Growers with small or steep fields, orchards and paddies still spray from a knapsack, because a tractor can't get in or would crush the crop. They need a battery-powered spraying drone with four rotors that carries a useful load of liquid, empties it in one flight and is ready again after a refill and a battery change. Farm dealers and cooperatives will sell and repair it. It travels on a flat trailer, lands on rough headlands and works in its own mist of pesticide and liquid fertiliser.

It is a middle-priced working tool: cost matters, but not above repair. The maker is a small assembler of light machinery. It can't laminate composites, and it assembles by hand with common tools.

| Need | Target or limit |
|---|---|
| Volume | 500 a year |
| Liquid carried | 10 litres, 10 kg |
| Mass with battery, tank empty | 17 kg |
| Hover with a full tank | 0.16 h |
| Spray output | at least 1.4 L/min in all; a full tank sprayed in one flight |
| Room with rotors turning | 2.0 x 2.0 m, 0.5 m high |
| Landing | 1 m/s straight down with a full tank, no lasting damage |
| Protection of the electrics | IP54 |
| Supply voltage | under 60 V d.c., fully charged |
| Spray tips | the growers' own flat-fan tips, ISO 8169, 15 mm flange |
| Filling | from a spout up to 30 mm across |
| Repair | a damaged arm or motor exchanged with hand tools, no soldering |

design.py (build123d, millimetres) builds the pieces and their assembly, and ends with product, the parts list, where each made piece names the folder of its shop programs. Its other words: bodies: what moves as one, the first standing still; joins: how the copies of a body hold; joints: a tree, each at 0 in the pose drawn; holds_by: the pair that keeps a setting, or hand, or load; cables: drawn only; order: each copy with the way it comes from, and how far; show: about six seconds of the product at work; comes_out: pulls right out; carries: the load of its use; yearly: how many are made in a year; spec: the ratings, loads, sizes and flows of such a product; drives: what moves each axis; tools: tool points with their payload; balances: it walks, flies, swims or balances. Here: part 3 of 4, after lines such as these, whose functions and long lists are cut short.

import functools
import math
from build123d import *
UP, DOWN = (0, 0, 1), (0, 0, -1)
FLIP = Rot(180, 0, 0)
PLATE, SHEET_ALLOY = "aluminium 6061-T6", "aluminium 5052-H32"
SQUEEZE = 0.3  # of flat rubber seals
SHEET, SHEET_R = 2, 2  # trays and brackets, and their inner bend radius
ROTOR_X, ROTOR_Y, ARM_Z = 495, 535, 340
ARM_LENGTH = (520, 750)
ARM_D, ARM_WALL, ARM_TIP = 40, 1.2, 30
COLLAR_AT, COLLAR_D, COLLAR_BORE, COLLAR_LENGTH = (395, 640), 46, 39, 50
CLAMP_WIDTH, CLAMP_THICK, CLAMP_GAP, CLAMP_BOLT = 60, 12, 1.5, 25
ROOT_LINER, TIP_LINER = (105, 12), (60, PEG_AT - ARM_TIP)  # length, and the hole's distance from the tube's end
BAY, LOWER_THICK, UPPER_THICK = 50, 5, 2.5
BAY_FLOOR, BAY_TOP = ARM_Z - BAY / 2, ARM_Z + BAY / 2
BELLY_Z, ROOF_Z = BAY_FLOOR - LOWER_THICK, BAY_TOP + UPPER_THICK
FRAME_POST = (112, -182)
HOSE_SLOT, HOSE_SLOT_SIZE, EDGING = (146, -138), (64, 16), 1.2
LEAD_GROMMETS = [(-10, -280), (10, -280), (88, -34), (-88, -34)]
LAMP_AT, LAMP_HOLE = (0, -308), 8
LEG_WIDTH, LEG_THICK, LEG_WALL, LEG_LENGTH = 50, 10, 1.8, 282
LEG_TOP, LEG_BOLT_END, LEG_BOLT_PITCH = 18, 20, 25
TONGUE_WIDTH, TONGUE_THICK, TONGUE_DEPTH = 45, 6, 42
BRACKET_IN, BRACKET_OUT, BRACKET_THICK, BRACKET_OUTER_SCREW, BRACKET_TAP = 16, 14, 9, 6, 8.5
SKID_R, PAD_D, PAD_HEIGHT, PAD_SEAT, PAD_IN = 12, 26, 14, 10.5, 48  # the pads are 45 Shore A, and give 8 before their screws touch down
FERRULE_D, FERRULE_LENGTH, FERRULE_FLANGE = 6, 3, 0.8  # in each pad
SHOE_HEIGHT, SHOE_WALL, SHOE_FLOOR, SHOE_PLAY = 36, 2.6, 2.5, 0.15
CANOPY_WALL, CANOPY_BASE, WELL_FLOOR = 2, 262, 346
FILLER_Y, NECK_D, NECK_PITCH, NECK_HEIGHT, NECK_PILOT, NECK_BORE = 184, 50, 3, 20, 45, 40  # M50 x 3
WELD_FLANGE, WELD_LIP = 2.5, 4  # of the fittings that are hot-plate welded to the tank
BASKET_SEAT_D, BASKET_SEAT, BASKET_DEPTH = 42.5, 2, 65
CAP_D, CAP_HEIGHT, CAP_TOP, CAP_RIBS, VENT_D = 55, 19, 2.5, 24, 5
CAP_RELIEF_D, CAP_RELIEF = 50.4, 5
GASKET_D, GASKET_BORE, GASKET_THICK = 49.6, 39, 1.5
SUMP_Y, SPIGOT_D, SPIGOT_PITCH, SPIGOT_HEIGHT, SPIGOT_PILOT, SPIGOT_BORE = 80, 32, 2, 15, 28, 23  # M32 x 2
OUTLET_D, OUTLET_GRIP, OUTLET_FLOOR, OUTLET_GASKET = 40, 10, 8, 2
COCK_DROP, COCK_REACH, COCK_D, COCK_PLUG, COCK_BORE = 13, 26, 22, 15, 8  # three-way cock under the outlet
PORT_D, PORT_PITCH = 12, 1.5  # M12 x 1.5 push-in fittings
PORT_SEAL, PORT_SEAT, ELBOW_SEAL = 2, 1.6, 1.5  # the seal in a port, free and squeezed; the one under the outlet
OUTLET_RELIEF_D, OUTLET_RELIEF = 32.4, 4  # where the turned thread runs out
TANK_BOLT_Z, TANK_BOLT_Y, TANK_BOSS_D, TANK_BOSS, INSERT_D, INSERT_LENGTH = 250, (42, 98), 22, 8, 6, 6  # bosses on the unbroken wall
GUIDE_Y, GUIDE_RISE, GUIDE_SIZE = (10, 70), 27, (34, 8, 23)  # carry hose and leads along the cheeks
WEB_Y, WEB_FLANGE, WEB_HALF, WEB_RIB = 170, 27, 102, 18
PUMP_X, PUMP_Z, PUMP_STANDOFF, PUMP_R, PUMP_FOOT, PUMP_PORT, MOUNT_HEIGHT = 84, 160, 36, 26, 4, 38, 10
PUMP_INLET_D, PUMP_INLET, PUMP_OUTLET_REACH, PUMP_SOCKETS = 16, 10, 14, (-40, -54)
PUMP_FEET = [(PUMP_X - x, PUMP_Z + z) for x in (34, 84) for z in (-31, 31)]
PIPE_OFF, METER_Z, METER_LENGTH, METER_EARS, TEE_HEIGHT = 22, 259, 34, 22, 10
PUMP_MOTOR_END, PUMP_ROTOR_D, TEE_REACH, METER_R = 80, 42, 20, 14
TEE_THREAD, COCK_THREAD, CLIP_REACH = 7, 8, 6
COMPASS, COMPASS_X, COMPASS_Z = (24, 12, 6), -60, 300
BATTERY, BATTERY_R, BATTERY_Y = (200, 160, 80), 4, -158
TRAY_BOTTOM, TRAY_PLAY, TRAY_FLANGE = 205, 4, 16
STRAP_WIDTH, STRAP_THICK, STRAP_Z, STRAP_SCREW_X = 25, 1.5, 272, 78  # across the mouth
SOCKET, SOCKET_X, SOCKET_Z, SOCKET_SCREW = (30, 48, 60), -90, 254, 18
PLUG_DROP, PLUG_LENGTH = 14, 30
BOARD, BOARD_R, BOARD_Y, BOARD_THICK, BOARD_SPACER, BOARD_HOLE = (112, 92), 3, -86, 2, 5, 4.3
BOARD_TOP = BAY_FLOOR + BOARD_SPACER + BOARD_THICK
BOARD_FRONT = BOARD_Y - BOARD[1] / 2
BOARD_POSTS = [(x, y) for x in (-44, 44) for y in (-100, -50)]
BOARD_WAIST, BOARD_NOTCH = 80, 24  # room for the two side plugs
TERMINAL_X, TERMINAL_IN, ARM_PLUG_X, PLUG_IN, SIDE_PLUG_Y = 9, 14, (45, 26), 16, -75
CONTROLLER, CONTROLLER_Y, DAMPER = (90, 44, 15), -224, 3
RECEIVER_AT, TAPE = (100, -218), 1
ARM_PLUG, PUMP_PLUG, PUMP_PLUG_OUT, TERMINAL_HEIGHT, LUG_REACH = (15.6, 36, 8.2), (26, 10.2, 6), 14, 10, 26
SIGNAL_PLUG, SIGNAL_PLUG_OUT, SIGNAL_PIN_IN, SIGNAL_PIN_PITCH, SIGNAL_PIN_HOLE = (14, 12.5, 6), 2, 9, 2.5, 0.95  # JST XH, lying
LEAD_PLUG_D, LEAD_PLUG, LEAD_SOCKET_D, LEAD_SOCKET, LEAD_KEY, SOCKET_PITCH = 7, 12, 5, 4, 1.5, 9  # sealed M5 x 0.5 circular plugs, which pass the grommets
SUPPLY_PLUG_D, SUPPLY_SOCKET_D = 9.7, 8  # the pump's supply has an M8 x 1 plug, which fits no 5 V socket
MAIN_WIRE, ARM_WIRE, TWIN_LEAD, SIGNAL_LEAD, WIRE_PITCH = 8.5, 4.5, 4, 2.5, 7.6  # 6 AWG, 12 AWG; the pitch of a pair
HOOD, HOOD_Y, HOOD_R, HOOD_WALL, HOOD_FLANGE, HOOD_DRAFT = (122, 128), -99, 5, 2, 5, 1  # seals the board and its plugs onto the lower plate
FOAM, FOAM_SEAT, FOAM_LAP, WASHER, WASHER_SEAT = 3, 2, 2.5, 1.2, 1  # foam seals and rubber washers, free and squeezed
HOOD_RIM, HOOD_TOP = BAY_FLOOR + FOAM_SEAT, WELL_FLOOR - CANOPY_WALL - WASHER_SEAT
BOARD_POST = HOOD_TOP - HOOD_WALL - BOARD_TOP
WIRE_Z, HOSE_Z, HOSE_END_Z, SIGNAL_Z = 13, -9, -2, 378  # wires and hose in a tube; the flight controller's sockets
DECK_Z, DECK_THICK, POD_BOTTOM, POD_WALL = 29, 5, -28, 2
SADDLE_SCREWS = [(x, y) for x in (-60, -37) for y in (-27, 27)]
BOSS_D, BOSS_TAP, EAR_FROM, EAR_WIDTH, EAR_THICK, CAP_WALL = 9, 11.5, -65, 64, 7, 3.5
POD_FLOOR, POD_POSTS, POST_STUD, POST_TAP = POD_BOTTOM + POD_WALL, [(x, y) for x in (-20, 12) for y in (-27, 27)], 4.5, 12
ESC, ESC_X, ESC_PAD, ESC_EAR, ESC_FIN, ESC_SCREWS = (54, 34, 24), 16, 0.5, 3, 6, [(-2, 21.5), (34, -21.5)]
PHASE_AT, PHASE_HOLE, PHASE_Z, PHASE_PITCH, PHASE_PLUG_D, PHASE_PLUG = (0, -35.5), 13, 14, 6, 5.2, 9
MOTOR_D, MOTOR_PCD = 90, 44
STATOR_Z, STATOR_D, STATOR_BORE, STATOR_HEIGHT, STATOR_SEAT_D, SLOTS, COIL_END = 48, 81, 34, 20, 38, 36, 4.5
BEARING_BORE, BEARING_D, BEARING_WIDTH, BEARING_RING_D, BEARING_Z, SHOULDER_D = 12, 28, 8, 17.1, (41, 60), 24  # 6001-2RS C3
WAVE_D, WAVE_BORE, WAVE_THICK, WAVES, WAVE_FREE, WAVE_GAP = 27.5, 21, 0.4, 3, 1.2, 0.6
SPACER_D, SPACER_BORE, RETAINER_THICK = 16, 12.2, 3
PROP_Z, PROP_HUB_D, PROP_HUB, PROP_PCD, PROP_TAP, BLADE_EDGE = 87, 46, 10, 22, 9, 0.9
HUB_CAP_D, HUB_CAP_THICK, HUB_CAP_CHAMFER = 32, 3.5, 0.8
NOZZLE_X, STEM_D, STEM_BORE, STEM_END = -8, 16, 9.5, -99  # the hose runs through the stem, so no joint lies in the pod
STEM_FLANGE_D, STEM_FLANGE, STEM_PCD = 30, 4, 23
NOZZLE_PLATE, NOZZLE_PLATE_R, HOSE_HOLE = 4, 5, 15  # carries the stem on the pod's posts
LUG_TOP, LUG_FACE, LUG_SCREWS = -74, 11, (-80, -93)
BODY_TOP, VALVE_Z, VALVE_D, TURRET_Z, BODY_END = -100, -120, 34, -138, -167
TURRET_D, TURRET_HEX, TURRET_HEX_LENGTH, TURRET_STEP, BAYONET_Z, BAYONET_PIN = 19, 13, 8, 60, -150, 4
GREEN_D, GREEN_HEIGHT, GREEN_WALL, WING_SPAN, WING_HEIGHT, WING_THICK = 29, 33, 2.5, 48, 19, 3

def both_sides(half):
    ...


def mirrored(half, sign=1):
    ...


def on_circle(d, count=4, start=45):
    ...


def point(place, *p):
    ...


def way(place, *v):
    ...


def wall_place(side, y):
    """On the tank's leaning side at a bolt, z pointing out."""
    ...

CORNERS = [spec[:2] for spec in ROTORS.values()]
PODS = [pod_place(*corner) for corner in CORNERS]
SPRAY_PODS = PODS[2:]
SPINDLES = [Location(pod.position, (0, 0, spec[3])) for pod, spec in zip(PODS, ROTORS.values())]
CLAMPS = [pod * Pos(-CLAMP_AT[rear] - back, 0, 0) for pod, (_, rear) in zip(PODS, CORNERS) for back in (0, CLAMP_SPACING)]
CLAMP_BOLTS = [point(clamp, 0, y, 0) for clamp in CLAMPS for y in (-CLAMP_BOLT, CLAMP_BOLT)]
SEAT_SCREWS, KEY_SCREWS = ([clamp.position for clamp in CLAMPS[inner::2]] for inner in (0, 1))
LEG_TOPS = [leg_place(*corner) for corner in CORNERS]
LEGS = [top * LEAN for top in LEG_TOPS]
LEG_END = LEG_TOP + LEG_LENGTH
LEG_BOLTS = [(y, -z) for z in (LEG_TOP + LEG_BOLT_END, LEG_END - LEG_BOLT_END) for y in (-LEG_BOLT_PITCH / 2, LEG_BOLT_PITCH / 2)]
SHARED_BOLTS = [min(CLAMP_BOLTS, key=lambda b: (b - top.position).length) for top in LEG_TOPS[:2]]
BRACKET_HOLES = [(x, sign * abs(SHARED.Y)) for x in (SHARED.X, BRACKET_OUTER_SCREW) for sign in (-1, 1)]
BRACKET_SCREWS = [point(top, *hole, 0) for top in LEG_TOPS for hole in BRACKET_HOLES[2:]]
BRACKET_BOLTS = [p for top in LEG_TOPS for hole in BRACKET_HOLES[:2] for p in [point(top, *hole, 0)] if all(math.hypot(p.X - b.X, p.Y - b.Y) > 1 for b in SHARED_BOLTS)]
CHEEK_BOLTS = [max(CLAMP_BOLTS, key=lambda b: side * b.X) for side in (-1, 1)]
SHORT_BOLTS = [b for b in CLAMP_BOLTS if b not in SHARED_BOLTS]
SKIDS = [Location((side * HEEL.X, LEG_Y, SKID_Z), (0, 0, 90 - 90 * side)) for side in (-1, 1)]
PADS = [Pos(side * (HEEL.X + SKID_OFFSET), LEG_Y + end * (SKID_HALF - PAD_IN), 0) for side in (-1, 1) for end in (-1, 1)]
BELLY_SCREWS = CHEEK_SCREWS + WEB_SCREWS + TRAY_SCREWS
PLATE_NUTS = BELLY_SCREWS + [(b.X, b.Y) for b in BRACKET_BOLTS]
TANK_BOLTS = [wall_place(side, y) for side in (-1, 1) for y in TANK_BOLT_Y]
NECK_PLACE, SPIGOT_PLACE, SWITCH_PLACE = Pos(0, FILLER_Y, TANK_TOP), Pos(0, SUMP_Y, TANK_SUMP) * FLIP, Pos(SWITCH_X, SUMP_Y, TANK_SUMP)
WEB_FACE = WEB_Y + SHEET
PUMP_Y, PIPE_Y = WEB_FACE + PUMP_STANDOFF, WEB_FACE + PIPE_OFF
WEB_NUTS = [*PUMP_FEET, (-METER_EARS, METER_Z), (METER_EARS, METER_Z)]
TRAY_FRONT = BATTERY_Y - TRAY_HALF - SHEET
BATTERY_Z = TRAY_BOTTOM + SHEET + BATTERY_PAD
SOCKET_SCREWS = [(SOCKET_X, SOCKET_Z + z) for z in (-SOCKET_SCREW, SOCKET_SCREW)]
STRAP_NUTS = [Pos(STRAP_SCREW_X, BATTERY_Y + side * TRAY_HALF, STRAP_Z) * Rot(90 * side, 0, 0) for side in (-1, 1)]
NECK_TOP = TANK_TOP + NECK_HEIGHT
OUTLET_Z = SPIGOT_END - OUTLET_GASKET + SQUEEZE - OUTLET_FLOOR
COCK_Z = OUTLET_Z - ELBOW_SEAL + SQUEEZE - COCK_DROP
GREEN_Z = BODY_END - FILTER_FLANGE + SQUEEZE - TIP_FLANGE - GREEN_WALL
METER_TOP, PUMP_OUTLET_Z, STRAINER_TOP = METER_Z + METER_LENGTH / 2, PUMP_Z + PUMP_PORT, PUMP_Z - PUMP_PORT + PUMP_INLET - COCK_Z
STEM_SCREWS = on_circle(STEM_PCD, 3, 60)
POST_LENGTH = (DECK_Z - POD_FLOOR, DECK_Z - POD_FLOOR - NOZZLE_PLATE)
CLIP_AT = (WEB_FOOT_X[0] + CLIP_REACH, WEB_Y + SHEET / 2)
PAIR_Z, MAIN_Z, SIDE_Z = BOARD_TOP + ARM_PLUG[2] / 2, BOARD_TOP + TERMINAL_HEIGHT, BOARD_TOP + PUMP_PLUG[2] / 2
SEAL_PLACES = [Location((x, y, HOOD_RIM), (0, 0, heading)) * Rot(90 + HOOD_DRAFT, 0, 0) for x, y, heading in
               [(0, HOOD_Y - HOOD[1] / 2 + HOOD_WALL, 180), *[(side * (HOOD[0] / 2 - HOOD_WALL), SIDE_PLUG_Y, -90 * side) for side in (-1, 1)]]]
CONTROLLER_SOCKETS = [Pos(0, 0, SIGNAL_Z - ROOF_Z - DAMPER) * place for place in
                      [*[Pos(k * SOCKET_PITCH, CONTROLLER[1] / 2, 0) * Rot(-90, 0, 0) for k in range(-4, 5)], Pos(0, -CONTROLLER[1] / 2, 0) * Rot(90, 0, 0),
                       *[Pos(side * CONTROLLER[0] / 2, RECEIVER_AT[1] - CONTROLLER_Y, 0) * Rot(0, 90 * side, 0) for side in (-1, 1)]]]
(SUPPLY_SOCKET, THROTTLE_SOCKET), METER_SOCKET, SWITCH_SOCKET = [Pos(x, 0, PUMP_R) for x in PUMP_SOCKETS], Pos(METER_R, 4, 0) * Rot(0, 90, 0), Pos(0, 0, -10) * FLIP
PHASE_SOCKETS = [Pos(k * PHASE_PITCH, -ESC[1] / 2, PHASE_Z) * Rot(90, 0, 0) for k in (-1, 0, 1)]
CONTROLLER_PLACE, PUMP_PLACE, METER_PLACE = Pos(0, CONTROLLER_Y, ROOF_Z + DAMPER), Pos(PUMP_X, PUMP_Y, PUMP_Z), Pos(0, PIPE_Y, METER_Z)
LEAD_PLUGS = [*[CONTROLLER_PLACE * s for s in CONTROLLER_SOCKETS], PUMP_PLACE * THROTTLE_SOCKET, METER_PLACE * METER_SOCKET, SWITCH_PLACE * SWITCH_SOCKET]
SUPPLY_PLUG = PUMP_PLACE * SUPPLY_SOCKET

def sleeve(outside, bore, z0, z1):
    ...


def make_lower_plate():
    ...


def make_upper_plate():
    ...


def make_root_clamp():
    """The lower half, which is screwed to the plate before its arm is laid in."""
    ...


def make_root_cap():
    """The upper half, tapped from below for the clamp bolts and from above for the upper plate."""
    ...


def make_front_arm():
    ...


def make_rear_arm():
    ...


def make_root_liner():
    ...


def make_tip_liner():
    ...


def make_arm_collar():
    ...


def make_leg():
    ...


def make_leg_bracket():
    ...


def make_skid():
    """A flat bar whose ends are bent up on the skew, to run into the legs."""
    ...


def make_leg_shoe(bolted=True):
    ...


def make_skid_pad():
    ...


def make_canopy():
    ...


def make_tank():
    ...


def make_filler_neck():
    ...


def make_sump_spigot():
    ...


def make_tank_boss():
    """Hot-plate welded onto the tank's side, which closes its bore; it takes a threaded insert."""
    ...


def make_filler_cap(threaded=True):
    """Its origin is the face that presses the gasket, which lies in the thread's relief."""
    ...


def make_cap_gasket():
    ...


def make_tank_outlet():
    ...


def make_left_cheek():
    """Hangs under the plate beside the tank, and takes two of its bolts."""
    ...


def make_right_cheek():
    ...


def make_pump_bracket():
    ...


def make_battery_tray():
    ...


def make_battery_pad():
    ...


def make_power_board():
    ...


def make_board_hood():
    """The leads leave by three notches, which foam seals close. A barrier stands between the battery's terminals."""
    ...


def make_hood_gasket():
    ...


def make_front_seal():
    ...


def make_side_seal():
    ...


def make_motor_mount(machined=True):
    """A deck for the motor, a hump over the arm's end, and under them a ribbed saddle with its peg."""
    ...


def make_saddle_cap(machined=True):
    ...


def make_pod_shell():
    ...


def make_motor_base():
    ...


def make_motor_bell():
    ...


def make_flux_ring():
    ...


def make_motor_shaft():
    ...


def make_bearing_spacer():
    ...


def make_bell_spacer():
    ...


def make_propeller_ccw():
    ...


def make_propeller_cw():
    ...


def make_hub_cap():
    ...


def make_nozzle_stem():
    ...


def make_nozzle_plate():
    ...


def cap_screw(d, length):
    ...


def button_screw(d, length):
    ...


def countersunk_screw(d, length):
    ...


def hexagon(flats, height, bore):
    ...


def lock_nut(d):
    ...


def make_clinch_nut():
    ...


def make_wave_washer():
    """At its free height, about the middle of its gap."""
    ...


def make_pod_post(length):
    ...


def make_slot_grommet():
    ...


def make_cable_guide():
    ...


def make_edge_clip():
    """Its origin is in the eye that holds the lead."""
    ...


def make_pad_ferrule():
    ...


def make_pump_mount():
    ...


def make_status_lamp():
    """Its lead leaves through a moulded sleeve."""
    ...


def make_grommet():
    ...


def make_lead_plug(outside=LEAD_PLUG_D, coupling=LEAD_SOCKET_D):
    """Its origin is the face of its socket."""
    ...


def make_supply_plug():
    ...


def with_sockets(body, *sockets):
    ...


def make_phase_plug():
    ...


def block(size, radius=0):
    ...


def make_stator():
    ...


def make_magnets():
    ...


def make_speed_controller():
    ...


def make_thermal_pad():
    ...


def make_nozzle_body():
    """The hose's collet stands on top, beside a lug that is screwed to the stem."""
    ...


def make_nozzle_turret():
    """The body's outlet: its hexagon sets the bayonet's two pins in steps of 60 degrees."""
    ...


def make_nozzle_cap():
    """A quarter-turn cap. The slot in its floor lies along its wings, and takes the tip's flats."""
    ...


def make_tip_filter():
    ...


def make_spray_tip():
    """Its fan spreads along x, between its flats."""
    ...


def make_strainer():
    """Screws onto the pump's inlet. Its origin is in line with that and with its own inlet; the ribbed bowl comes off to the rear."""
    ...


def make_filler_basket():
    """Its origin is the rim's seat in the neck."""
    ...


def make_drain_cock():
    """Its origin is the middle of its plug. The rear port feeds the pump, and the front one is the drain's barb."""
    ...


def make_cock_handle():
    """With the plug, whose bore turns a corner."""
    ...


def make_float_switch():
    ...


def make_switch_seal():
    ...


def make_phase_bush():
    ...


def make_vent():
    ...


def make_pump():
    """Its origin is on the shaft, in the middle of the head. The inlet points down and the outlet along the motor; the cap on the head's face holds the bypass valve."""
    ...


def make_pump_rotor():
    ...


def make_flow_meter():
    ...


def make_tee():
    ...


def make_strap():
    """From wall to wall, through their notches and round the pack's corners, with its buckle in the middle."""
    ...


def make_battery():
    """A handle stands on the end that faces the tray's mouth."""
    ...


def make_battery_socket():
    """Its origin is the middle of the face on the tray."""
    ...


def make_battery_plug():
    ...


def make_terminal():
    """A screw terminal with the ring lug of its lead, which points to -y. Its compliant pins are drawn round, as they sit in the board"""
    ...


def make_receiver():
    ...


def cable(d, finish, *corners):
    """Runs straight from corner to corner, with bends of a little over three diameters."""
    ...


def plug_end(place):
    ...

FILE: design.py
def arm_cables(pod, side, rear):
    """Supply and throttle lead from the bay through the tube to the speed controller, and the stator's three phases down to their plugs."""
    mouth, inlet = -ARM_TIP - ARM_LENGTH[rear] - (69 if rear else 20), ESC_X - ESC[0] / 2
    plug_y, runs = BOARD_FRONT - ARM_PLUG[1] + PLUG_IN, []
    for pole, colour in ((1, "red"), (-1, "black")):
        x, y = side * ARM_PLUG_X[rear] + WIRE_PITCH / 2 * pole, (-5.5 if rear else 5.5) * pole
        turn = [(x, plug_y - 38, PAIR_Z)] if rear else [(x, plug_y - 19, PAIR_Z), (x - 20 * side, plug_y - 49, ARM_Z + WIRE_Z + 8)]
        runs.append(cable(ARM_WIRE, f"{colour} rubber", (x, plug_y, PAIR_Z), *turn, point(pod, mouth, y, WIRE_Z), point(pod, inlet, y, WIRE_Z)))
    y = -9.3 * side
    runs.append(cable(SIGNAL_LEAD, "white plastic", *from_controller(side * (1 + rear), ARM_Z + WIRE_Z), point(pod, mouth - 8, y, WIRE_Z), point(pod, inlet, y, WIRE_Z)))
    for socket, (x, y), colour in zip(PHASE_SOCKETS, mirrored(on_circle(ARM_WIRE + 0.8, 3, -30), -1), ("blue", "yellow", "orange")):
        x, y = PHASE_AT[0] + x, PHASE_AT[1] + y
        runs.append(cable(ARM_WIRE, f"{colour} rubber", point(pod * socket, 0, 0, 1), point(pod, x, y, PHASE_Z), point(pod, x, y, STATOR_Z - COIL_END)))
    return runs


def from_controller(socket, down_to):
    """The rear sockets count from the middle one."""
    start = plug_end(LEAD_PLUGS[4 + socket])
    return [tuple(start), (start.X, -174, SIGNAL_Z), (start.X, -174, down_to)]


def spray_hose(pod, side):
    """In one length from the tee round the tank, up through the plate, along a rear arm and down the stem."""
    x, z, inside = side * HOSE_SLOT[0], METER_TOP + TEE_HEIGHT, ARM_Z + HOSE_Z
    return cable(8, "black plastic", (side * TEE_REACH, PIPE_Y, z), (side * 92, PIPE_Y, z), (x, 140, z), (x, -15, z), (x, -68, 302), (x, -112, 302), (x, -162, inside), (x, -206, inside),
                 point(pod, -868, 7 * side, HOSE_Z), point(pod, -160, 7 * side, HOSE_Z), point(pod, -90, 0, HOSE_END_Z), point(pod, NOZZLE_X, 0, HOSE_END_Z), point(pod, NOZZLE_X, 0, BODY_TOP))


def round_the_tank(dx, dy, z, top=338):
    """Down through the grommet, under the left cheek's toe and back along it."""
    x, y = LEAD_GROMMETS[2]
    return [(x + dx, y + dy, top), (x + dx, y + dy, z - 22), (143, -58, z - 22), (143, -14, z), (143, 142, z)]


def rear_leads():
    """The pump's supply and throttle, flow meter, float switch and compass."""
    supply, throttle, meter, switch = [tuple(plug_end(place)) for place in [SUPPLY_PLUG, *LEAD_PLUGS[-3:]]]
    lane, low = HOOD[0] / 2 + 5, switch[2] - 12
    runs = [cable(TWIN_LEAD, "black rubber", (BOARD_WAIST / 2 + PUMP_PLUG_OUT, SIDE_PLUG_Y, SIDE_Z), (86, SIDE_PLUG_Y, SIDE_Z), *round_the_tank(0, -2.4, 277, 330), (*supply[:2], 270), supply)]
    ends = [[(*throttle[:2], 250), throttle], [(80, *meter[1:]), meter], [(*CLIP_AT, 255), (*CLIP_AT, low), (*switch[:2], low), switch]]
    for k, (socket, (dx, dy), end) in enumerate(zip((0, 3, 4), [(3, 0.2), (-2.9, 1), (0.3, 3)], ends)):
        z = 337 + 3 * k
        runs.append(cable(SIGNAL_LEAD, "grey plastic", *from_controller(socket, z), (lane, -174, z), (lane, -85, z), *round_the_tank(dx, dy, 273 - 3 * k, z), *end))
    y = WEB_FACE + COMPASS[2] / 2
    outward = mirrored([*from_controller(4, 343), (lane, -174, 343), (lane, -85, 343), *round_the_tank(0, 0, 270, 343), (WEB_HALF, y, 270)], -1)
    return [*runs, cable(SIGNAL_LEAD, "black plastic", *outward, (COMPASS_X, y, 270), (COMPASS_X, y, COMPASS_Z - COMPASS[1] / 2))]


def battery_leads():
    runs, face, middle, low = [], SOCKET_X + SOCKET[0] / 2, TRAY_FRONT - SOCKET[1] / 2, SOCKET_Z - PLUG_DROP
    for k, (pole, colour) in enumerate(((-1, "black"), (1, "red"))):
        (x, y), z = LEAD_GROMMETS[k], SOCKET_Z + 18 - 11 * k
        runs.append(cable(MAIN_WIRE, f"{colour} rubber", (face, y, z), (x, y, z), (x, y, MAIN_Z + 12), (pole * TERMINAL_X, -228, MAIN_Z), (pole * TERMINAL_X, BOARD_FRONT + TERMINAL_IN - LUG_REACH, MAIN_Z)))
        x, y = BATTERY[0] / 2 + 28 + 10 * (1 - k), BATTERY_Y - 12 * pole
        runs.append(cable(MAIN_WIRE, f"{colour} rubber", (face + PLUG_LENGTH, middle + 6 * pole + 4, low), (x, middle + 6 * pole + 4, low), (x, y, low + 5), (BATTERY[0] / 2, y, low + 5)))
    return runs


def avionics_leads():
    lamp, right, left = [plug_end(place) for place in LEAD_PLUGS[9:12]]
    (x, y), lane = RECEIVER_AT, HOOD[0] / 2 + 5
    return [cable(TWIN_LEAD, "red plastic", (-BOARD_WAIST / 2 - SIGNAL_PLUG_OUT, SIDE_PLUG_Y, SIDE_Z), (-92, SIDE_PLUG_Y, SIDE_Z), (-lane, -100, 338), (-lane, -174, 338), *from_controller(-3, 338)[::-1]),
            *[cable(SIGNAL_LEAD, "black plastic", (side * (x - 25), y, ROOF_Z + 8), end) for side, end in ((-1, right), (1, left))],
            cable(SIGNAL_LEAD, "black plastic", (*LAMP_AT, BAY_FLOOR + 2), (*LAMP_AT, 345), (0, -288, SIGNAL_Z), lamp)]


# ---------------------------------------------------------------- assembly

def at(points, z):
    return [Pos(*tuple(p)[:2], z) for p in points]


def in_pods(*places, pods=PODS):
    return [pod * place for pod in pods for place in places]


ACROSS = Rot(0, 90, 0)
REARWARD = Rot(-90, 0, 0)
SHOE_FACE = LEG_THICK / 2 + SHOE_PLAY + SHOE_WALL + (SHOE_FLOOR + LEG_BOLT_END + 4.75) * math.tan(math.radians(0.5))
CAP_PLACE = Pos(0, FILLER_Y, NECK_TOP + GASKET_THICK - SQUEEZE)
NOZZLES = in_pods(Pos(NOZZLE_X, 0, 0), pods=SPRAY_PODS)
TURRETS = [nozzle * Rot(0, 0, -TURRET_STEP * steps) for nozzle, steps in zip(NOZZLES, (1, 2))]  # the fans lie across the flight line, within a degree
COCK_PLACE, STRAINER_PLACE = Pos(0, SUMP_Y, COCK_Z), Pos(PUMP_X, PIPE_Y, COCK_Z)

if __name__ == "__main__":
    root_clamp, collar, leg, leg_bracket, skid, shoe, skid_pad = make_root_clamp(), make_arm_collar(), make_leg(), make_leg_bracket(), make_skid(), make_leg_shoe(), make_skid_pad()
    front_arm, rear_arm, mount, saddle_cap, pod_shell = make_front_arm(), make_rear_arm(), make_motor_mount(), make_saddle_cap(), make_pod_shell()
    base, stator, bell, flux_ring, magnets, shaft, spacer = make_motor_base(), make_stator(), make_motor_bell(), make_flux_ring(), make_magnets(), make_motor_shaft(), make_bearing_spacer()
    inner_ring, outer_ring, retainer = sleeve(BEARING_RING_D, BEARING_BORE, 0, BEARING_WIDTH), sleeve(BEARING_D, BEARING_RING_D + 0.6, 0, BEARING_WIDTH), sleeve(SPACER_D, 5.3, -RETAINER_THICK, 0)
    hub_cap, speed_controller, thermal_pad, phase_bush, bell_spacer = make_hub_cap(), make_speed_controller(), make_thermal_pad(), make_phase_bush(), make_bell_spacer()
    pod_post, nozzle_post, nozzle_plate, wave_washer = make_pod_post(POST_LENGTH[0]), make_pod_post(POST_LENGTH[1]), make_nozzle_plate(), make_wave_washer()
    root_cap, root_liner, tip_liner, tank_boss, side_seal = make_root_cap(), make_root_liner(), make_tip_liner(), make_tank_boss(), make_side_seal()
    slot_grommet, cable_guide, pad_ferrule, lead_plug, phase_plug = make_slot_grommet(), make_cable_guide(), make_pad_ferrule(), make_lead_plug(), make_phase_plug()
    stem, nozzle_body, turret, tip_filter, spray_tip, nozzle_cap = make_nozzle_stem(), make_nozzle_body(), make_nozzle_turret(), make_tip_filter(), make_spray_tip(), make_nozzle_cap()
    clinch_nut, grommet, insert, terminal, arm_plug = make_clinch_nut(), make_grommet(), sleeve(INSERT_D, 5, -INSERT_LENGTH, 0), make_terminal(), block(ARM_PLUG, 1)
    frame_post, board_post, board_spacer = hexagon(7, BAY, 4), hexagon(7, BOARD_POST, 4), sleeve(8, 4.3, 0, BOARD_SPACER)
    pump_mount, sealing_washer, tape = make_pump_mount(), sleeve(10, 4.3, -WASHER, 0), block((30, 30, TAPE))
    m3x6, m3x8, m3x12, sunk_m3x20, sunk_m4x8, sunk_m4x12 = cap_screw(3, 6), cap_screw(3, 8), button_screw(3, 12), countersunk_screw(3, 20), countersunk_screw(4, 8), countersunk_screw(4, 12)
    m4x6, m4x8, m4x10, m4x12, m4x16, m4x20 = (button_screw(4, length) for length in (6, 8, 10, 12, 16, 20))
    cap_m4x12, cap_m4x16, m4x40, m4x50 = (cap_screw(4, length) for length in (12, 16, 40, 50))
    m5x8, m5x10, m5x20, m5x25 = (button_screw(5, length) for length in (8, 10, 20, 25))
    m4_nut, m5_nut = lock_nut(4), lock_nut(5)
    prop_middle, prop_top = Pos(0, 0, PROP_Z + PROP_HUB / 2), PROP_Z + PROP_HUB

    assembly = Compound(children=[
        make_lower_plate(),  # Lower plate-1
        make_upper_plate(),  # Upper plate-1
        *[clamp * FLIP * root_clamp for clamp in CLAMPS],  # Root clamp
        *[clamp * root_cap for clamp in CLAMPS],  # Root cap
        *[place * FLIP * sunk_m4x8 for place in at(SEAT_SCREWS, BELLY_Z)],  # Seat screw
        *[place * FLIP * sunk_m4x12 for place in at(KEY_SCREWS, BELLY_Z)],  # Key screw
        *[Pos(b.X, b.Y, BELLY_Z - SHEET * (b in CHEEK_BOLTS)) * FLIP * m4x40 for b in SHORT_BOLTS],  # Clamp bolt
        *[place * FLIP * m4x50 for place in at(SHARED_BOLTS, BELLY_Z - BRACKET_THICK)],  # Long clamp bolt
        *[place * m4x10 for place in at(CLAMP_BOLTS, ROOF_Z)],  # Plate screw
        *[place * frame_post for place in at(both_sides([FRAME_POST]), BAY_FLOOR)],  # Frame post
        *[place * FLIP * m4x12 for place in at(both_sides([FRAME_POST]), BELLY_Z)],  # Post screw
        *[place * m4x12 for place in at(both_sides([FRAME_POST]), ROOF_Z)],  # Post screw
        *[place * clinch_nut for place in at(PLATE_NUTS, BAY_FLOOR)],  # Clinch nut
        *[Pos(x, WEB_Y, z) * Rot(90, 0, 0) * clinch_nut for x, z in WEB_NUTS],  # Clinch nut
        *[place * clinch_nut for place in STRAP_NUTS],  # Clinch nut
        *[place * FLIP * m4x10 for place in at(BELLY_SCREWS, BELLY_Z - SHEET)],  # Belly screw
        *[place * grommet for place in at(LEAD_GROMMETS, BELLY_Z)],  # Grommet
        *[place * slot_grommet for place in at(both_sides([HOSE_SLOT]), BELLY_Z)],  # Slot grommet
        *[pod * front_arm for pod in PODS[:2]],  # Front arm
        *[pod * rear_arm for pod in PODS[2:]],  # Rear arm
        *[pod * Pos(-COLLAR_AT[rear], 0, 0) * collar for pod, (_, rear) in zip(PODS, CORNERS)],  # Arm collar
        *[pod * Pos(-ARM_TIP - ARM_LENGTH[rear], 0, 0) * ACROSS * FLIP * root_liner for pod, (_, rear) in zip(PODS, CORNERS)],  # Root liner
        *[pod * Pos(-ARM_TIP, 0, 0) * ACROSS * Rot(0, 0, 180) * tip_liner for pod in PODS],  # Tip liner

        *[top * leg_bracket for top in LEG_TOPS],  # Leg bracket
        *[place * cap_m4x12 for place in at(BRACKET_SCREWS, BAY_FLOOR)],  # Bracket screw
        *[place * FLIP * cap_m4x16 for place in at(BRACKET_BOLTS, BELLY_Z - BRACKET_THICK)],  # Bracket bolt
        *[place * leg for place in LEGS],  # Leg
        *[place * Pos(LEG_THICK / 2, y, z) * ACROSS * m5x20 for place in LEGS for y, z in LEG_BOLTS[:2]],  # Leg bolt
        *[place * Pos(-LEG_THICK / 2, y, z) * ACROSS * FLIP * m5_nut for place in LEGS for y, z in LEG_BOLTS[:2]],  # Leg nut
        *[place * Pos(0, 0, -LEG_END) * shoe for place in LEGS],  # Leg shoe
        *[place * Pos(SHOE_FACE, y, z) * ACROSS * m5x25 for place in LEGS for y, z in LEG_BOLTS[2:]],  # Shoe bolt
        *[place * Pos(-SHOE_FACE, y, z) * ACROSS * FLIP * m5_nut for place in LEGS for y, z in LEG_BOLTS[2:]],  # Leg nut
        *[place * skid for place in SKIDS],  # Skid
        *[place * skid_pad for place in PADS],  # Skid pad
        *[place * Pos(0, 0, PAD_HEIGHT) * pad_ferrule for place in PADS],  # Pad ferrule

        *[place * Pos(0, 0, PAD_HEIGHT - FERRULE_LENGTH - FERRULE_FLANGE) * FLIP * m4x16 for place in PADS],  # Pad screw
        *[place * Pos(0, 0, PAD_HEIGHT + TONGUE_THICK) * m4_nut for place in PADS],  # Pad nut

        *[pod * mount for pod in PODS],  # Motor mount
        *[pod * saddle_cap for pod in PODS],  # Saddle cap
        *[place * FLIP * cap_m4x16 for place in in_pods(*at(SADDLE_SCREWS, -CLAMP_GAP / 2 - EAR_THICK))],  # Saddle screw
        *[pod * thermal_pad for pod in PODS],  # Thermal pad
        *[pod * speed_controller for pod in PODS],  # Speed controller
        *[place * FLIP * m3x8 for place in in_pods(*at(ESC_SCREWS, DECK_Z - ESC_PAD - ESC_EAR))],  # Controller screw
        *[place * phase_plug for place in in_pods(*PHASE_SOCKETS)],  # Phase plug
        *[place * pod_post for place in in_pods(*at(POD_POSTS, POD_FLOOR), pods=PODS[:2])],  # Pod post
        *[place * nozzle_post for place in in_pods(*at(POD_POSTS, POD_FLOOR + NOZZLE_PLATE), pods=SPRAY_PODS)],  # Nozzle post
        *[pod * pod_shell for pod in PODS],  # Pod shell
        *[place * FLIP * m3x12 for place in in_pods(*at(POD_POSTS, POD_BOTTOM))],  # Shell screw
        *[pod * base for pod in PODS],  # Motor base
        *[place * FLIP * sunk_m4x12 for place in in_pods(*at(on_circle(MOTOR_PCD), DECK_Z))],  # Motor screw
        *[pod * Pos(*PHASE_AT, DECK_Z) * phase_bush for pod in PODS],  # Phase bush
        *[pod * stator for pod in PODS],  # Stator
        *[spindle * Pos(0, 0, z) * outer_ring for spindle in SPINDLES for z in BEARING_Z],  # Bearing outer ring
        *[spindle * Pos(0, 0, z) * inner_ring for spindle in SPINDLES for z in BEARING_Z],  # Bearing inner ring
        *[pod * Pos(0, 0, BEARING_Z[1] - WAVE_GAP / 2) * wave_washer for pod in PODS],  # Wave washer
        *[spindle * spacer for spindle in SPINDLES],  # Bearing spacer
        *[spindle * bell_spacer for spindle in SPINDLES],  # Bell spacer
        *[spindle * shaft for spindle in SPINDLES],  # Motor shaft
        *[spindle * bell for spindle in SPINDLES],  # Motor bell
        *[spindle * flux_ring for spindle in SPINDLES],  # Flux ring
        *[spindle * magnets for spindle in SPINDLES],  # Rotor magnets
        *[spindle * Pos(0, 0, BEARING_Z[0]) * retainer for spindle in SPINDLES],  # Shaft washer
        *[spindle * Pos(0, 0, BEARING_Z[0] - RETAINER_THICK) * FLIP * m5x10 for spindle in SPINDLES],  # Shaft screw
        *[spindle * prop_middle * make_propeller_ccw() for spindle in SPINDLES[::2]],  # Propeller CCW
        *[spindle * prop_middle * make_propeller_cw() for spindle in SPINDLES[1::2]],  # Propeller CW
        *[spindle * Pos(0, 0, prop_top) * hub_cap for spindle in SPINDLES[::2]],  # Bright hub cap
        *[spindle * Pos(0, 0, prop_top) * hub_cap for spindle in SPINDLES[1::2]],  # Black hub cap
        *[place * sunk_m3x20 for place in in_pods(*at(on_circle(PROP_PCD), prop_top + HUB_CAP_THICK), pods=SPINDLES)],  # Propeller screw

        *[pod * nozzle_plate for pod in SPRAY_PODS],  # Nozzle plate
        *[place * stem for place in NOZZLES],  # Nozzle stem
        *[place * FLIP * m3x8 for place in in_pods(*at(STEM_SCREWS, POD_FLOOR - STEM_FLANGE), pods=NOZZLES)],  # Stem screw
        *[place * nozzle_body for place in NOZZLES],  # Nozzle body
        *[place * turret for place in TURRETS],  # Nozzle turret
        *[place * Pos(LUG_FACE, 0, z) * ACROSS * m3x6 for place in NOZZLES for z in LUG_SCREWS],  # Lug screw
        *[place * Pos(0, 0, BODY_END) * tip_filter for place in TURRETS],  # Tip filter
        *[place * Pos(0, 0, GREEN_Z + GREEN_WALL) * spray_tip for place in TURRETS],  # Spray tip
        *[place * Pos(0, 0, GREEN_Z) * nozzle_cap for place in TURRETS],  # Nozzle cap

        make_tank(),  # Tank-1
        NECK_PLACE * make_filler_neck(),  # Filler neck-1
        NECK_PLACE * Pos(0, 0, NECK_HEIGHT - BASKET_SEAT) * make_filler_basket(),  # Filler basket-1
        SPIGOT_PLACE * make_sump_spigot(),  # Sump spigot-1
        make_right_cheek(),  # Right cheek-1
        make_left_cheek(),  # Left cheek-1
        *[place * tank_boss for place in TANK_BOLTS],  # Tank boss
        *[place * Pos(0, 0, TANK_BOSS) * insert for place in TANK_BOLTS],  # Tank insert
        *[place * Pos(0, 0, TANK_BOSS + SHEET) * m5x8 for place in TANK_BOLTS],  # Tank bolt
        *[wall_place(side, y) * Pos(-side * GUIDE_RISE, 0, TANK_BOSS + SHEET) * cable_guide for side in (-1, 1) for y in GUIDE_Y],  # Cable guide
        CAP_PLACE * make_filler_cap(),  # Filler cap-1
        CAP_PLACE * FLIP * make_cap_gasket(),  # Cap gasket-1
        CAP_PLACE * make_vent(),  # Vent-1
        Pos(0, SUMP_Y, OUTLET_Z) * make_tank_outlet(),  # Tank outlet-1
        Pos(0, SUMP_Y, OUTLET_Z + OUTLET_FLOOR) * sleeve(SPIGOT_D - 1, SPIGOT_BORE, 0, OUTLET_GASKET),  # Outlet gasket-1
        COCK_PLACE * Pos(0, 0, COCK_DROP) * sleeve(18, PORT_D, 0, ELBOW_SEAL),  # Elbow seal-1
        COCK_PLACE * make_drain_cock(),  # Drain cock-1
        COCK_PLACE * make_cock_handle(),  # Cock handle-1
        SWITCH_PLACE * make_float_switch(),  # Float switch-1
        SWITCH_PLACE * make_switch_seal(),  # Switch seal-1
        make_pump_bracket(),  # Pump bracket-1
        Pos(*CLIP_AT, PUMP_Z) * make_edge_clip(),  # Edge clip-1
        Pos(COMPASS_X, WEB_FACE, COMPASS_Z) * REARWARD * block(COMPASS, 1),  # Compass-1
        *[Pos(x, WEB_FACE, z) * REARWARD * pump_mount for x, z in PUMP_FEET],  # Pump mount
        PUMP_PLACE * make_pump(),  # Pump-1
        PUMP_PLACE * make_pump_rotor(),  # Pump rotor-1
        STRAINER_PLACE * make_strainer(),  # Strainer-1
        *[Pos(x, WEB_FACE + MOUNT_HEIGHT + PUMP_FOOT, z) * REARWARD * m4x8 for x, z in PUMP_FEET],  # Pump screw
        METER_PLACE * make_flow_meter(),  # Flow meter-1
        Pos(0, PIPE_Y, METER_TOP - TEE_THREAD - PORT_SEAT) * sleeve(11, 6, 0, PORT_SEAL),  # Port seal-1
        *[Pos(x, WEB_FACE + 3, z) * REARWARD * m4x8 for x, z in WEB_NUTS[4:]],  # Meter screw
        Pos(0, PIPE_Y, METER_TOP + TEE_HEIGHT) * make_tee(),  # Tee-1

        make_battery_tray(),  # Battery tray-1
        Pos(0, BATTERY_Y, TRAY_BOTTOM + SHEET) * make_battery_pad(),  # Battery pad-1
        Pos(0, BATTERY_Y, BATTERY_Z) * make_battery(),  # Battery-1
        Pos(0, BATTERY_Y, STRAP_Z) * make_strap(),  # Battery strap-1
        *[place * Pos(0, 0, -SHEET - STRAP_THICK) * FLIP * m4x6 for place in STRAP_NUTS],  # Strap screw
        Pos(SOCKET_X, TRAY_FRONT, SOCKET_Z) * make_battery_socket(),  # Battery socket-1
        *[Pos(x, TRAY_FRONT + SHEET, z) * REARWARD * m4x8 for x, z in SOCKET_SCREWS],  # Socket screw
        Pos(SOCKET_X + SOCKET[0] / 2, TRAY_FRONT - SOCKET[1] / 2, SOCKET_Z - PLUG_DROP) * make_battery_plug(),  # Battery plug-1

        Pos(0, BOARD_Y, BOARD_TOP - BOARD_THICK) * make_power_board(),  # Power board-1
        *[place * board_spacer for place in at(BOARD_POSTS, BAY_FLOOR)],  # Board spacer
        *[place * board_post for place in at(BOARD_POSTS, BOARD_TOP)],  # Board post
        *[place * FLIP * m4x20 for place in at(BOARD_POSTS, BELLY_Z)],  # Board screw
        *[Pos(side * TERMINAL_X, BOARD_FRONT + TERMINAL_IN, BOARD_TOP) * terminal for side in (-1, 1)],  # Battery terminal
        *[Pos(side * ARM_PLUG_X[rear], BOARD_FRONT + PLUG_IN - ARM_PLUG[1] / 2, BOARD_TOP) * arm_plug for side, rear in CORNERS],  # Arm plug
        Pos(BOARD_WAIST / 2 + PUMP_PLUG_OUT - PUMP_PLUG[0] / 2, SIDE_PLUG_Y, BOARD_TOP) * block(PUMP_PLUG, 1),  # Pump plug-1
        Pos(SIGNAL_PLUG[0] / 2 - SIGNAL_PLUG_OUT - BOARD_WAIST / 2, SIDE_PLUG_Y, BOARD_TOP) * block(SIGNAL_PLUG),  # Signal plug-1
        Pos(0, HOOD_Y, BAY_FLOOR) * make_hood_gasket(),  # Hood gasket-1
        make_board_hood(),  # Board hood-1
        SEAL_PLACES[0] * make_front_seal(),  # Front seal-1
        *[place * side_seal for place in SEAL_PLACES[1:]],  # Side seal
        Pos(0, CONTROLLER_Y, ROOF_Z) * block((CONTROLLER[0] - 4, CONTROLLER[1] - 4, DAMPER)),  # Damping pad-1
        CONTROLLER_PLACE * with_sockets(block(CONTROLLER, 2), *CONTROLLER_SOCKETS),  # Flight controller-1
        *[place * lead_plug for place in LEAD_PLUGS],  # Lead plug
        SUPPLY_PLUG * make_supply_plug(),  # Supply plug-1
        *[place * tape for place in at(both_sides([RECEIVER_AT]), ROOF_Z)],  # Mounting tape
        Pos(*RECEIVER_AT, ROOF_Z + TAPE) * make_receiver(),  # Satellite receiver-1
        Pos(-RECEIVER_AT[0], RECEIVER_AT[1], ROOF_Z + TAPE) * block((50, 34, 13), 2),  # Radio link-1
        Pos(*LAMP_AT, BELLY_Z) * FLIP * make_status_lamp(),  # Status lamp-1

        make_canopy(),  # Canopy-1
        *[place * sealing_washer for z in (HOOD_TOP, WELL_FLOOR) for place in at(BOARD_POSTS, z + WASHER_SEAT)],  # Canopy washer
        *[place * m4x12 for place in at(BOARD_POSTS, WELL_FLOOR + WASHER_SEAT)],  # Canopy screw
    ])


# ---------------------------------------------------------------- product

def copies(name, count, first=1):
    return [f"{name}-{k}" for k in range(first, first + count)]


def share(name, n, each=1):
    """The copies that belong to corner n, where each corner has as many."""
    return copies(name, each, n * each + 1)


def put(names, direction, travel=30):
    return {"put": [names] if isinstance(names, str) else names, "from": [round(v, 5) for v in Vector(direction)], "travel": travel}


def group(name, first, *steps):
    return {"group": name, "steps": [{"put": [first]}, *steps]}


def thread(d, pitch, start, end, male=False):
    return {"male": male, "d": d, "pitch": pitch, "from": list(start), "to": list(end)}


def upright(d, pitch, z0, z1, male=False, xy=(0, 0)):
    return thread(d, pitch, (*xy, z0), (*xy, z1), male)


def socket_threads(*sockets):
    return [thread(LEAD_SOCKET_D, 0.5, socket.position, point(socket, 0, 0, -LEAD_SOCKET)) for socket in sockets]


def made(name, material, finish, **more):
    return {name: {"folder": name.lower().replace(" ", "_"), "material": material, "finish": finish, **more}}


def bought(name, what, finish=None, grams=None, **more):
    return {name: {"bought": what, **({"finish": finish} if finish else {}), **({"grams": grams} if grams else {}), **more}}


def fastener(name, size, finish="stainless steel 304", locked=True):
    """Stainless, against the spray. A screw that has no lock nut carries a nylon patch (DIN 267-28)."""
    return bought(name, size + " with locking patch" * locked, finish, material="stainless steel 304")


def arm_name(n):
    return f"Rear arm-{n - 1}" if n > 1 else f"Front arm-{n + 1}"


def propeller_names(n):
    return [f"Propeller {('CCW', 'CW')[n % 2]}-{n // 2 + 1}", f"{('Bright', 'Black')[n % 2]} hub cap-{n // 2 + 1}"]


def rotor_body(n):
    singles = ["Motor bell", "Motor shaft", "Flux ring", "Rotor magnets", "Bearing spacer", "Bell spacer", "Shaft washer", "Shaft screw"]
    return [*[f"{name}-{n + 1}" for name in singles], *share("Bearing inner ring", n, 2), *propeller_names(n), *share("Propeller screw", n, 4)]


def corner_joins(n):
    k, arm = n + 1, arm_name(n)
    return [[f"Stator-{k}", f"Motor base-{k}", "glue"], [f"Flux ring-{k}", f"Motor bell-{k}", "glue"], [f"Rotor magnets-{k}", f"Flux ring-{k}", "glue"],
            [f"Motor shaft-{k}", f"Motor bell-{k}", "press"], [f"Arm collar-{k}", arm, "press"], [f"Phase bush-{k}", f"Motor base-{k}", "press"],
            [share("Bearing outer ring", n, 2)[0], f"Motor base-{k}", "press"], *[[ring_name, f"Motor shaft-{k}", "press"] for ring_name in share("Bearing inner ring", n, 2)],
            *[[plug, f"Speed controller-{k}", "press"] for plug in share("Phase plug", n, 3)],
            [f"Root liner-{k}", arm, "glue"], [f"Tip liner-{k}", arm, "glue"], [arm, f"Saddle cap-{k}", "clamp"], *[[arm, cap, "clamp"] for cap in share("Root cap", n, 2)]]


def root_bolts(n):
    """The four that close the two clamps of one arm."""
    return [f"Long clamp bolt-{SHARED_BOLTS.index(b) + 1}" if b in SHARED_BOLTS else f"Clamp bolt-{SHORT_BOLTS.index(b) + 1}" for b in CLAMP_BOLTS[4 * n:4 * n + 4]]


def arm_steps(n):
    """Bell, motor, pod and arm of one corner, each built aside. The arm is laid on its key screw, and bolted down before the next one comes."""
    k, outward = n + 1, way(PODS[n], 1, 0, 0)
    lower, upper = zip(share("Bearing outer ring", n, 2), share("Bearing inner ring", n, 2))
    posts, shell = share("Pod post", n, 4), [put(f"Pod shell-{k}", DOWN, 70)]
    if n > 1:
        posts = share("Nozzle post", n - 2, 4)
        shell = [group(f"stem {k}", f"Nozzle plate-{n - 1}", put(f"Nozzle stem-{n - 1}", DOWN), put(share("Stem screw", n - 2, 3), DOWN, 80)),
                 group(f"shell {k}", f"Pod shell-{k}", put(f"@stem {k}", UP, 135)), put(f"@shell {k}", DOWN, 70)]
    return [
        group(f"bell {k}", f"Motor bell-{k}", put(f"Motor shaft-{k}", UP, 55), put(f"Bell spacer-{k}", DOWN, 40), put(f"Flux ring-{k}", DOWN, 45), put(f"Rotor magnets-{k}", DOWN, 40)),
        group(f"motor {k}", f"Motor base-{k}", put(list(lower), DOWN), put(f"Stator-{k}", UP), put([f"Bearing spacer-{k}", f"Wave washer-{k}"], UP), put(list(upper), UP), put(f"@bell {k}", UP, 45),
              put(f"Shaft washer-{k}", DOWN), put(f"Shaft screw-{k}", DOWN)),
        group(f"tube {k}", arm_name(n), put(f"Arm collar-{k}", -outward, 180), put(f"Tip liner-{k}", outward, TIP_LINER[0] + 5), put(f"Root liner-{k}", -outward, ROOT_LINER[0] + 5)),
        *shell[:-1],
        group(f"arm {k}", f"Motor mount-{k}", put(f"@motor {k}", UP), put(share("Motor screw", n, 4), DOWN, 45), put(f"Phase bush-{k}", DOWN, 45),
              put(f"Thermal pad-{k}", DOWN, 40), put(f"Speed controller-{k}", DOWN, 40), put(share("Controller screw", n, 2), DOWN, 40), put(share("Phase plug", n, 3), way(PODS[n], 0, -1, 0), 15),
              put(f"@tube {k}", DOWN, 30), put(f"Saddle cap-{k}", DOWN), put(share("Saddle screw", n, 4), DOWN, 40),
              put(posts, DOWN, 65), shell[-1], put(share("Shell screw", n, 4), DOWN)),
        put(f"@arm {k}", UP, 60), put(share("Root cap", n, 2), UP), put(root_bolts(n), DOWN, 60)]


def nozzle_steps(k):
    """The body slides up over the hose's end; the cap goes on with its tip and strainer, by a quarter turn."""
    place = NOZZLES[k - 1]
    return [put([f"Nozzle body-{k}", f"Nozzle turret-{k}"], DOWN, 40), put(share("Lug screw", k - 1, 2), way(place, 1, 0, 0), 15),
            group(f"tip {k}", f"Nozzle cap-{k}", put(f"Spray tip-{k}", UP, 50), put(f"Tip filter-{k}", UP, 50)),
            {**put(f"@tip {k}", DOWN, 45), "turn": {"at": list(place.position), "axis": list(UP), "angle": 90}}]


def on_tank_sides(name):
    return [put(share(name, side, 2), way(TANK_BOLTS[2 * side], 0, 0, 1)) for side in (0, 1)]


def leg_steps(n, bolt, first_nut):
    out = way(LEGS[n], 1, 0, 0)
    return [put(share(bolt, n, 2), out), put(copies("Leg nut", 2, first_nut + 2 * n), -out, 20)]


def gear_steps(side):
    """A skid with its shoes and legs; the brackets go into the legs before they are screwed to the plate."""
    corners, k = ((0, 3), (1, 2))[side], side + 1
    steps = [put(share("Skid pad", side, 2), DOWN), put(share("Pad ferrule", side, 2), DOWN), put(share("Pad screw", side, 2), DOWN), put(share("Pad nut", side, 2), UP)]
    for n in corners:
        along = way(LEGS[n], 0, 0, 1)
        steps += [put(f"Leg shoe-{n + 1}", along, 55), put(f"Leg-{n + 1}", along, 55), *leg_steps(n, "Shoe bolt", 9), put(f"Leg bracket-{n + 1}", along, 55), *leg_steps(n, "Leg bolt", 1)]
    return [group(f"gear {k}", f"Skid-{k}", *steps)]


BLACK, POWDER, RED, WHITE = "black anodised", "#18181b paint", "#cf1430 plastic", "#ece8e6 plastic"
MOTOR = "frameless brushless motor 81 x 20 with outer rotor and varnished windings, 36 slots, 42 magnets, 100 rpm/V, 12-14S, 32 A continuous, 60 A peak"
PUMP = "diaphragm pump with brushless motor 44-61 V 60 W 5 L/min IP67, built-in controller and 0.4 MPa bypass valve"
BEARING = "sealed deep-groove ball bearing 6001-2RS C3, 12 x 28 x 8"
NOZZLE_BODY = "quarter-turn nozzle body with 0.07 MPa anti-drip diaphragm check valve, push-in inlet and indexed outlet"
COCK = "three-way plug valve, M12 x 1.5 male to a 12 mm push-in port and a drain barb, with end stops"
ANTI_SPARK = "anti-spark battery connector 150 A, 300 A peak"
BOARD_PLUGS = [*copies("Arm plug", 4), "Pump plug-1", "Signal plug-1"]
PLATE_CLINCH, WEB_CLINCH, TRAY_CLINCH = copies("Clinch nut", len(PLATE_NUTS)), copies("Clinch nut", len(WEB_NUTS), len(PLATE_NUTS) + 1), copies("Clinch nut", 2, len(PLATE_NUTS + WEB_NUTS) + 1)
PIECES = [
    made("Lower plate", PLATE, BLACK), made("Upper plate", PLATE, BLACK), made("Root clamp", PLATE, BLACK, threads=[upright(4, 0.7, BAY / 2, ARM_D / 2)]),
    made("Root cap", PLATE, BLACK, threads=[upright(4, 0.7, BAY / 2, CLAMP_GAP / 2, xy=(0, y)) for y in (-CLAMP_BOLT, CLAMP_BOLT)]), made("Root liner", PLATE, "aluminium"), made("Tip liner", PLATE, "aluminium"),
    made("Front arm", PLATE, "#2e232c paint"), made("Rear arm", PLATE, "#2e232c paint"), made("Arm collar", "rubber EPDM", "black rubber"),
    made("Leg", PLATE, "aluminium"), made("Leg bracket", "aluminium 7075-T73", BLACK, threads=[upright(4, 0.7, 0, -BRACKET_TAP, xy=hole) for hole in BRACKET_HOLES[2:]]),
    made("Leg shoe", "PA6-GF30", "black plastic"), made("Skid", SHEET_ALLOY, BLACK), made("Skid pad", "rubber EPDM", "black rubber"),
    made("Motor mount", "aluminium A380", POWDER), made("Saddle cap", "aluminium A380", POWDER), made("Pod shell", "ASA", "#a8161f plastic"),
    made("Motor base", PLATE, BLACK), made("Motor bell", PLATE, BLACK), made("Flux ring", "mild steel S235", POWDER),
    made("Motor shaft", "alloy steel 42CrMo4", "steel"), made("Bearing spacer", PLATE, "aluminium"), made("Bell spacer", PLATE, "aluminium"),
    made("Bright hub cap", PLATE, "aluminium", folder="hub_cap"), made("Black hub cap", PLATE, BLACK, folder="hub_cap"),
    made("Nozzle plate", PLATE, BLACK, threads=[upright(3, 0.5, POD_FLOOR, POD_FLOOR + NOZZLE_PLATE, xy=(NOZZLE_X + x, y)) for x, y in STEM_SCREWS]),
    made("Nozzle stem", PLATE, BLACK, threads=[thread(3, 0.5, (STEM_D / 2, 0, z), (STEM_BORE / 2, 0, z)) for z in LUG_SCREWS]),
    made("Tank", "HDPE", WHITE), made("Filler neck", "HDPE", WHITE, threads=[upright(NECK_D, NECK_PITCH, NECK_HEIGHT, WELD_FLANGE + 1.5 * NECK_PITCH, True)]),
    made("Sump spigot", "HDPE", WHITE, threads=[upright(SPIGOT_D, SPIGOT_PITCH, SPIGOT_HEIGHT, WELD_FLANGE + 1.5 * SPIGOT_PITCH, True)]), made("Tank boss", "HDPE", WHITE),
    made("Filler cap", "PP", "black plastic", threads=[upright(NECK_D, NECK_PITCH, CAP_TOP - CAP_HEIGHT, -CAP_RELIEF)]), made("Cap gasket", "rubber FKM", "black rubber"),
    made("Tank outlet", "acetal (POM)", "black plastic", threads=[upright(SPIGOT_D, SPIGOT_PITCH, OUTLET_FLOOR + OUTLET_GASKET + OUTLET_GRIP, OUTLET_FLOOR + OUTLET_RELIEF), upright(PORT_D, PORT_PITCH, 0, OUTLET_FLOOR)]),
    made("Left cheek", SHEET_ALLOY, BLACK), made("Right cheek", SHEET_ALLOY, BLACK), made("Pump bracket", SHEET_ALLOY, BLACK),
    made("Battery tray", SHEET_ALLOY, BLACK), made("Battery pad", "foam", "black foam"), made("Power board", "FR4", "green plastic"), made("Canopy", "ASA", RED),
    made("Board hood", "PC-ABS V0", "black plastic"), made("Hood gasket", "foam", "black foam"), made("Front seal", "foam", "black foam"), made("Side seal", "foam", "black foam"),

    fastener("Clamp bolt", "ISO4762 M4x40"), fastener("Long clamp bolt", "ISO4762 M4x50"), fastener("Seat screw", "ISO10642 M4x8"), fastener("Key screw", "ISO10642 M4x12"), fastener("Plate screw", "ISO7380 M4x10"),
    fastener("Post screw", "ISO7380 M4x12"), bought("Clinch nut", "CLINCH M4"), fastener("Belly screw", "ISO7380 M4x10"), fastener("Bracket screw", "ISO4762 M4x12"), fastener("Bracket bolt", "ISO4762 M4x16"),
    fastener("Leg bolt", "ISO7380 M5x20", locked=False), fastener("Shoe bolt", "ISO7380 M5x25", "blackened steel", False), fastener("Leg nut", "ISO7040 M5", "blackened steel", False),
    fastener("Pad screw", "ISO7380 M4x16", "blackened steel", False), fastener("Pad nut", "ISO10511 M4", "blackened steel", False),
    fastener("Saddle screw", "ISO4762 M4x16"), fastener("Controller screw", "ISO4762 M3x8"), fastener("Shell screw", "ISO7380 M3x12"), fastener("Motor screw", "ISO10642 M4x12"),
    fastener("Shaft screw", "ISO7380 M5x10"), fastener("Propeller screw", "ISO10642 M3x20"), fastener("Stem screw", "ISO4762 M3x8"), fastener("Lug screw", "ISO4762 M3x6"),
    fastener("Tank bolt", "ISO7380 M5x8", "blackened steel"), bought("Tank insert", "INSERT M5x6"), fastener("Pump screw", "ISO7380 M4x8"), fastener("Meter screw", "ISO7380 M4x8"),
    fastener("Socket screw", "ISO7380 M4x8"), fastener("Strap screw", "ISO7380 M4x6"), fastener("Board screw", "ISO7380 M4x20"), fastener("Canopy screw", "ISO7380 M4x12"),
    bought("Bearing outer ring", BEARING, "steel", 13, material="bearing steel 100Cr6"), bought("Bearing inner ring", BEARING, "steel", 8, material="bearing steel 100Cr6"),
    bought("Wave washer", "wave washer 27.5 x 21 x 0.4 for a 6001 bearing, three waves, 1.2 mm free, 60 N at 0.7", "steel", 0.8, material="stainless spring steel 301", flexible=True),
    bought("Shaft washer", "hardened thick washer 16 x 5.3 x 3", "steel", material="stainless steel 420"),
    *[bought(f"Propeller {hand}", f"carbon laminate propeller 28 x 12 inch {hand}, balanced, with a solid hub", "#33242f plastic", 115) for hand in ("CCW", "CW")],
    bought("Frame post", "hexagon standoff M4 x 50, tapped through", "red paint", material=PLATE, threads=[upright(4, 0.7, 0, BAY)]),
    bought("Board post", f"hexagon standoff M4 x {BOARD_POST:g}, tapped through", "aluminium", material=PLATE, threads=[upright(4, 0.7, 0, BOARD_POST)]),
    *[bought(name, f"hexagon standoff M3 x {length}, male and female", "aluminium", material=PLATE, threads=[upright(3, 0.5, 0, POST_TAP), upright(3, 0.5, length + POST_STUD, length, True)])
      for name, length in zip(("Pod post", "Nozzle post"), POST_LENGTH)],
    bought("Pad ferrule", f"flanged spacer {FERRULE_D} x 4.3 x {FERRULE_LENGTH}", "steel", material="stainless steel 304"),
    bought("Slot grommet", "oval rubber grommet 64 x 16 for 5 mm plate", "black rubber", material="rubber EPDM"),
    bought("Cable guide", "self-adhesive wire saddle 34 x 23", "black plastic", material="PA6"), bought("Edge clip", "edge clip for 2 mm sheet and a 2.5 mm lead", "black plastic", material="PA6"),
    bought("Port seal", "sealing washer 11 x 6 x 2", "black rubber", material="rubber FKM"), bought("Elbow seal", "sealing washer 18 x 12 x 1.5", "black rubber", material="rubber FKM"),
    bought("Board spacer", "nylon spacer 8 x 4.3 x 5", "white plastic", material="PA6"), bought("Grommet", "rubber grommet 14 x 10 for 5 mm plate", "black rubber", material="rubber EPDM"),
    bought("Canopy washer", "EPDM sealing washer 10 x 4.3 x 1.2", "black rubber", material="rubber EPDM"),
    bought("Pump mount", "rubber bobbin 10 x 10 with bonded M4 stud and nut", "black rubber", 3, material="rubber EPDM", threads=[upright(4, 0.7, -6, 0, True), upright(4, 0.7, MOUNT_HEIGHT, MOUNT_HEIGHT - 5)]),
    bought("Stator", MOTOR, "copper", 360), bought("Rotor magnets", MOTOR, "chrome", 92),
    bought("Speed controller", "potted brushless speed controller 6-14S 80 A, sensorless", "dark grey paint", 75), bought("Thermal pad", "silicone thermal pad 0.5 mm", "blue rubber", material="silicone"),
    bought("Phase plug", "4 mm bullet plug 70 A in a silicone boot", "black rubber", 2, material="silicone"),
    bought("Lead plug", "keyed circular plug with a swivelling M5 coupling, 60 V 2 A, IP67", "black plastic", 2, threads=[upright(LEAD_SOCKET_D, 0.5, -LEAD_SOCKET, 0, True)]),
    bought("Supply plug", "keyed circular plug with shrouded contacts and a swivelling M8 coupling, 60 V 4 A, IP67", "black plastic", 3, threads=[upright(SUPPLY_SOCKET_D, 1, -LEAD_SOCKET, 0, True)]),
    bought("Nozzle body", NOZZLE_BODY, "black plastic", 36, material="PP"), bought("Nozzle turret", NOZZLE_BODY, "black plastic", 7, material="PP"),
    bought("Nozzle cap", "winged quarter-turn nozzle cap, slotted for a flat fan tip", "#1c8a58 plastic", 12, material="acetal (POM)"),
    bought("Tip filter", "tip strainer 100 mesh with FKM sealing flange", "green rubber", 2, material="rubber FKM"), bought("Spray tip", "flat fan spray tip 110-02, ISO 8169", "steel", 7, material="stainless steel 316"),
    bought("Strainer", "bowl strainer 50 mesh, 35 cm2, 12 mm push-in to M16 x 1.5 female with a seal", "black plastic", 45, material="PP", threads=[upright(PUMP_INLET_D, PORT_PITCH, STRAINER_TOP, STRAINER_TOP - PUMP_INLET)]),
    bought("Filler basket", "filler basket 30 mesh for a 40 mm neck", "white plastic", 6, material="PP"), bought("Outlet gasket", "flat gasket 31 x 23 x 2", "black rubber", material="rubber FKM"),
    bought("Vent", "snap-in duckbill vent for a 5 mm hole, 3 L/min at 10 mbar", "black rubber", 1, material="rubber FKM"),
    bought("Drain cock", COCK, "black plastic", 22, material="acetal (POM)", threads=[upright(PORT_D, PORT_PITCH, COCK_DROP + COCK_THREAD, COCK_DROP, True)]), bought("Cock handle", COCK, "black plastic", 9, material="acetal (POM)"),
    bought("Float switch", "float level switch 5 V with a 9 mm stem", "white plastic", 11, material="PP", threads=socket_threads(SWITCH_SOCKET)), bought("Switch seal", "push-in tank seal for a 16 mm hole", "black rubber", material="rubber FKM"),
    bought("Phase bush", "rubber cable bush for a 13 mm hole", "black rubber", material="rubber EPDM"),
    bought("Pump", PUMP, "black plastic", 318, threads=[upright(PUMP_INLET_D, PORT_PITCH, -PUMP_PORT, PUMP_INLET - PUMP_PORT, True, (0, PIPE_OFF - PUMP_STANDOFF)), *socket_threads(THROTTLE_SOCKET),
                                                        thread(SUPPLY_SOCKET_D, 1, SUPPLY_SOCKET.position, point(SUPPLY_SOCKET, 0, 0, -LEAD_SOCKET))]),
    bought("Pump rotor", PUMP, "dark grey paint", 70),
    bought("Flow meter", "turbine flow meter 5 V 0.3-6 L/min with a push-in inlet", "black plastic", 35, material="acetal (POM)", threads=[upright(PORT_D, PORT_PITCH, METER_LENGTH / 2, METER_LENGTH / 2 - TEE_THREAD - PORT_SEAT), *socket_threads(METER_SOCKET)]),
    bought("Tee", "swivel push-in tee M12 x 1.5 male to two 8 mm hoses", "blue plastic", 14, material="acetal (POM)", threads=[upright(PORT_D, PORT_PITCH, -TEE_HEIGHT - TEE_THREAD, -TEE_HEIGHT, True)]),
    bought("Battery", "lithium polymer battery 14S 51.8 V 14 Ah 20C in a hard case, with 150 A fuse, protection board and thermistor", "black plastic", 4100),
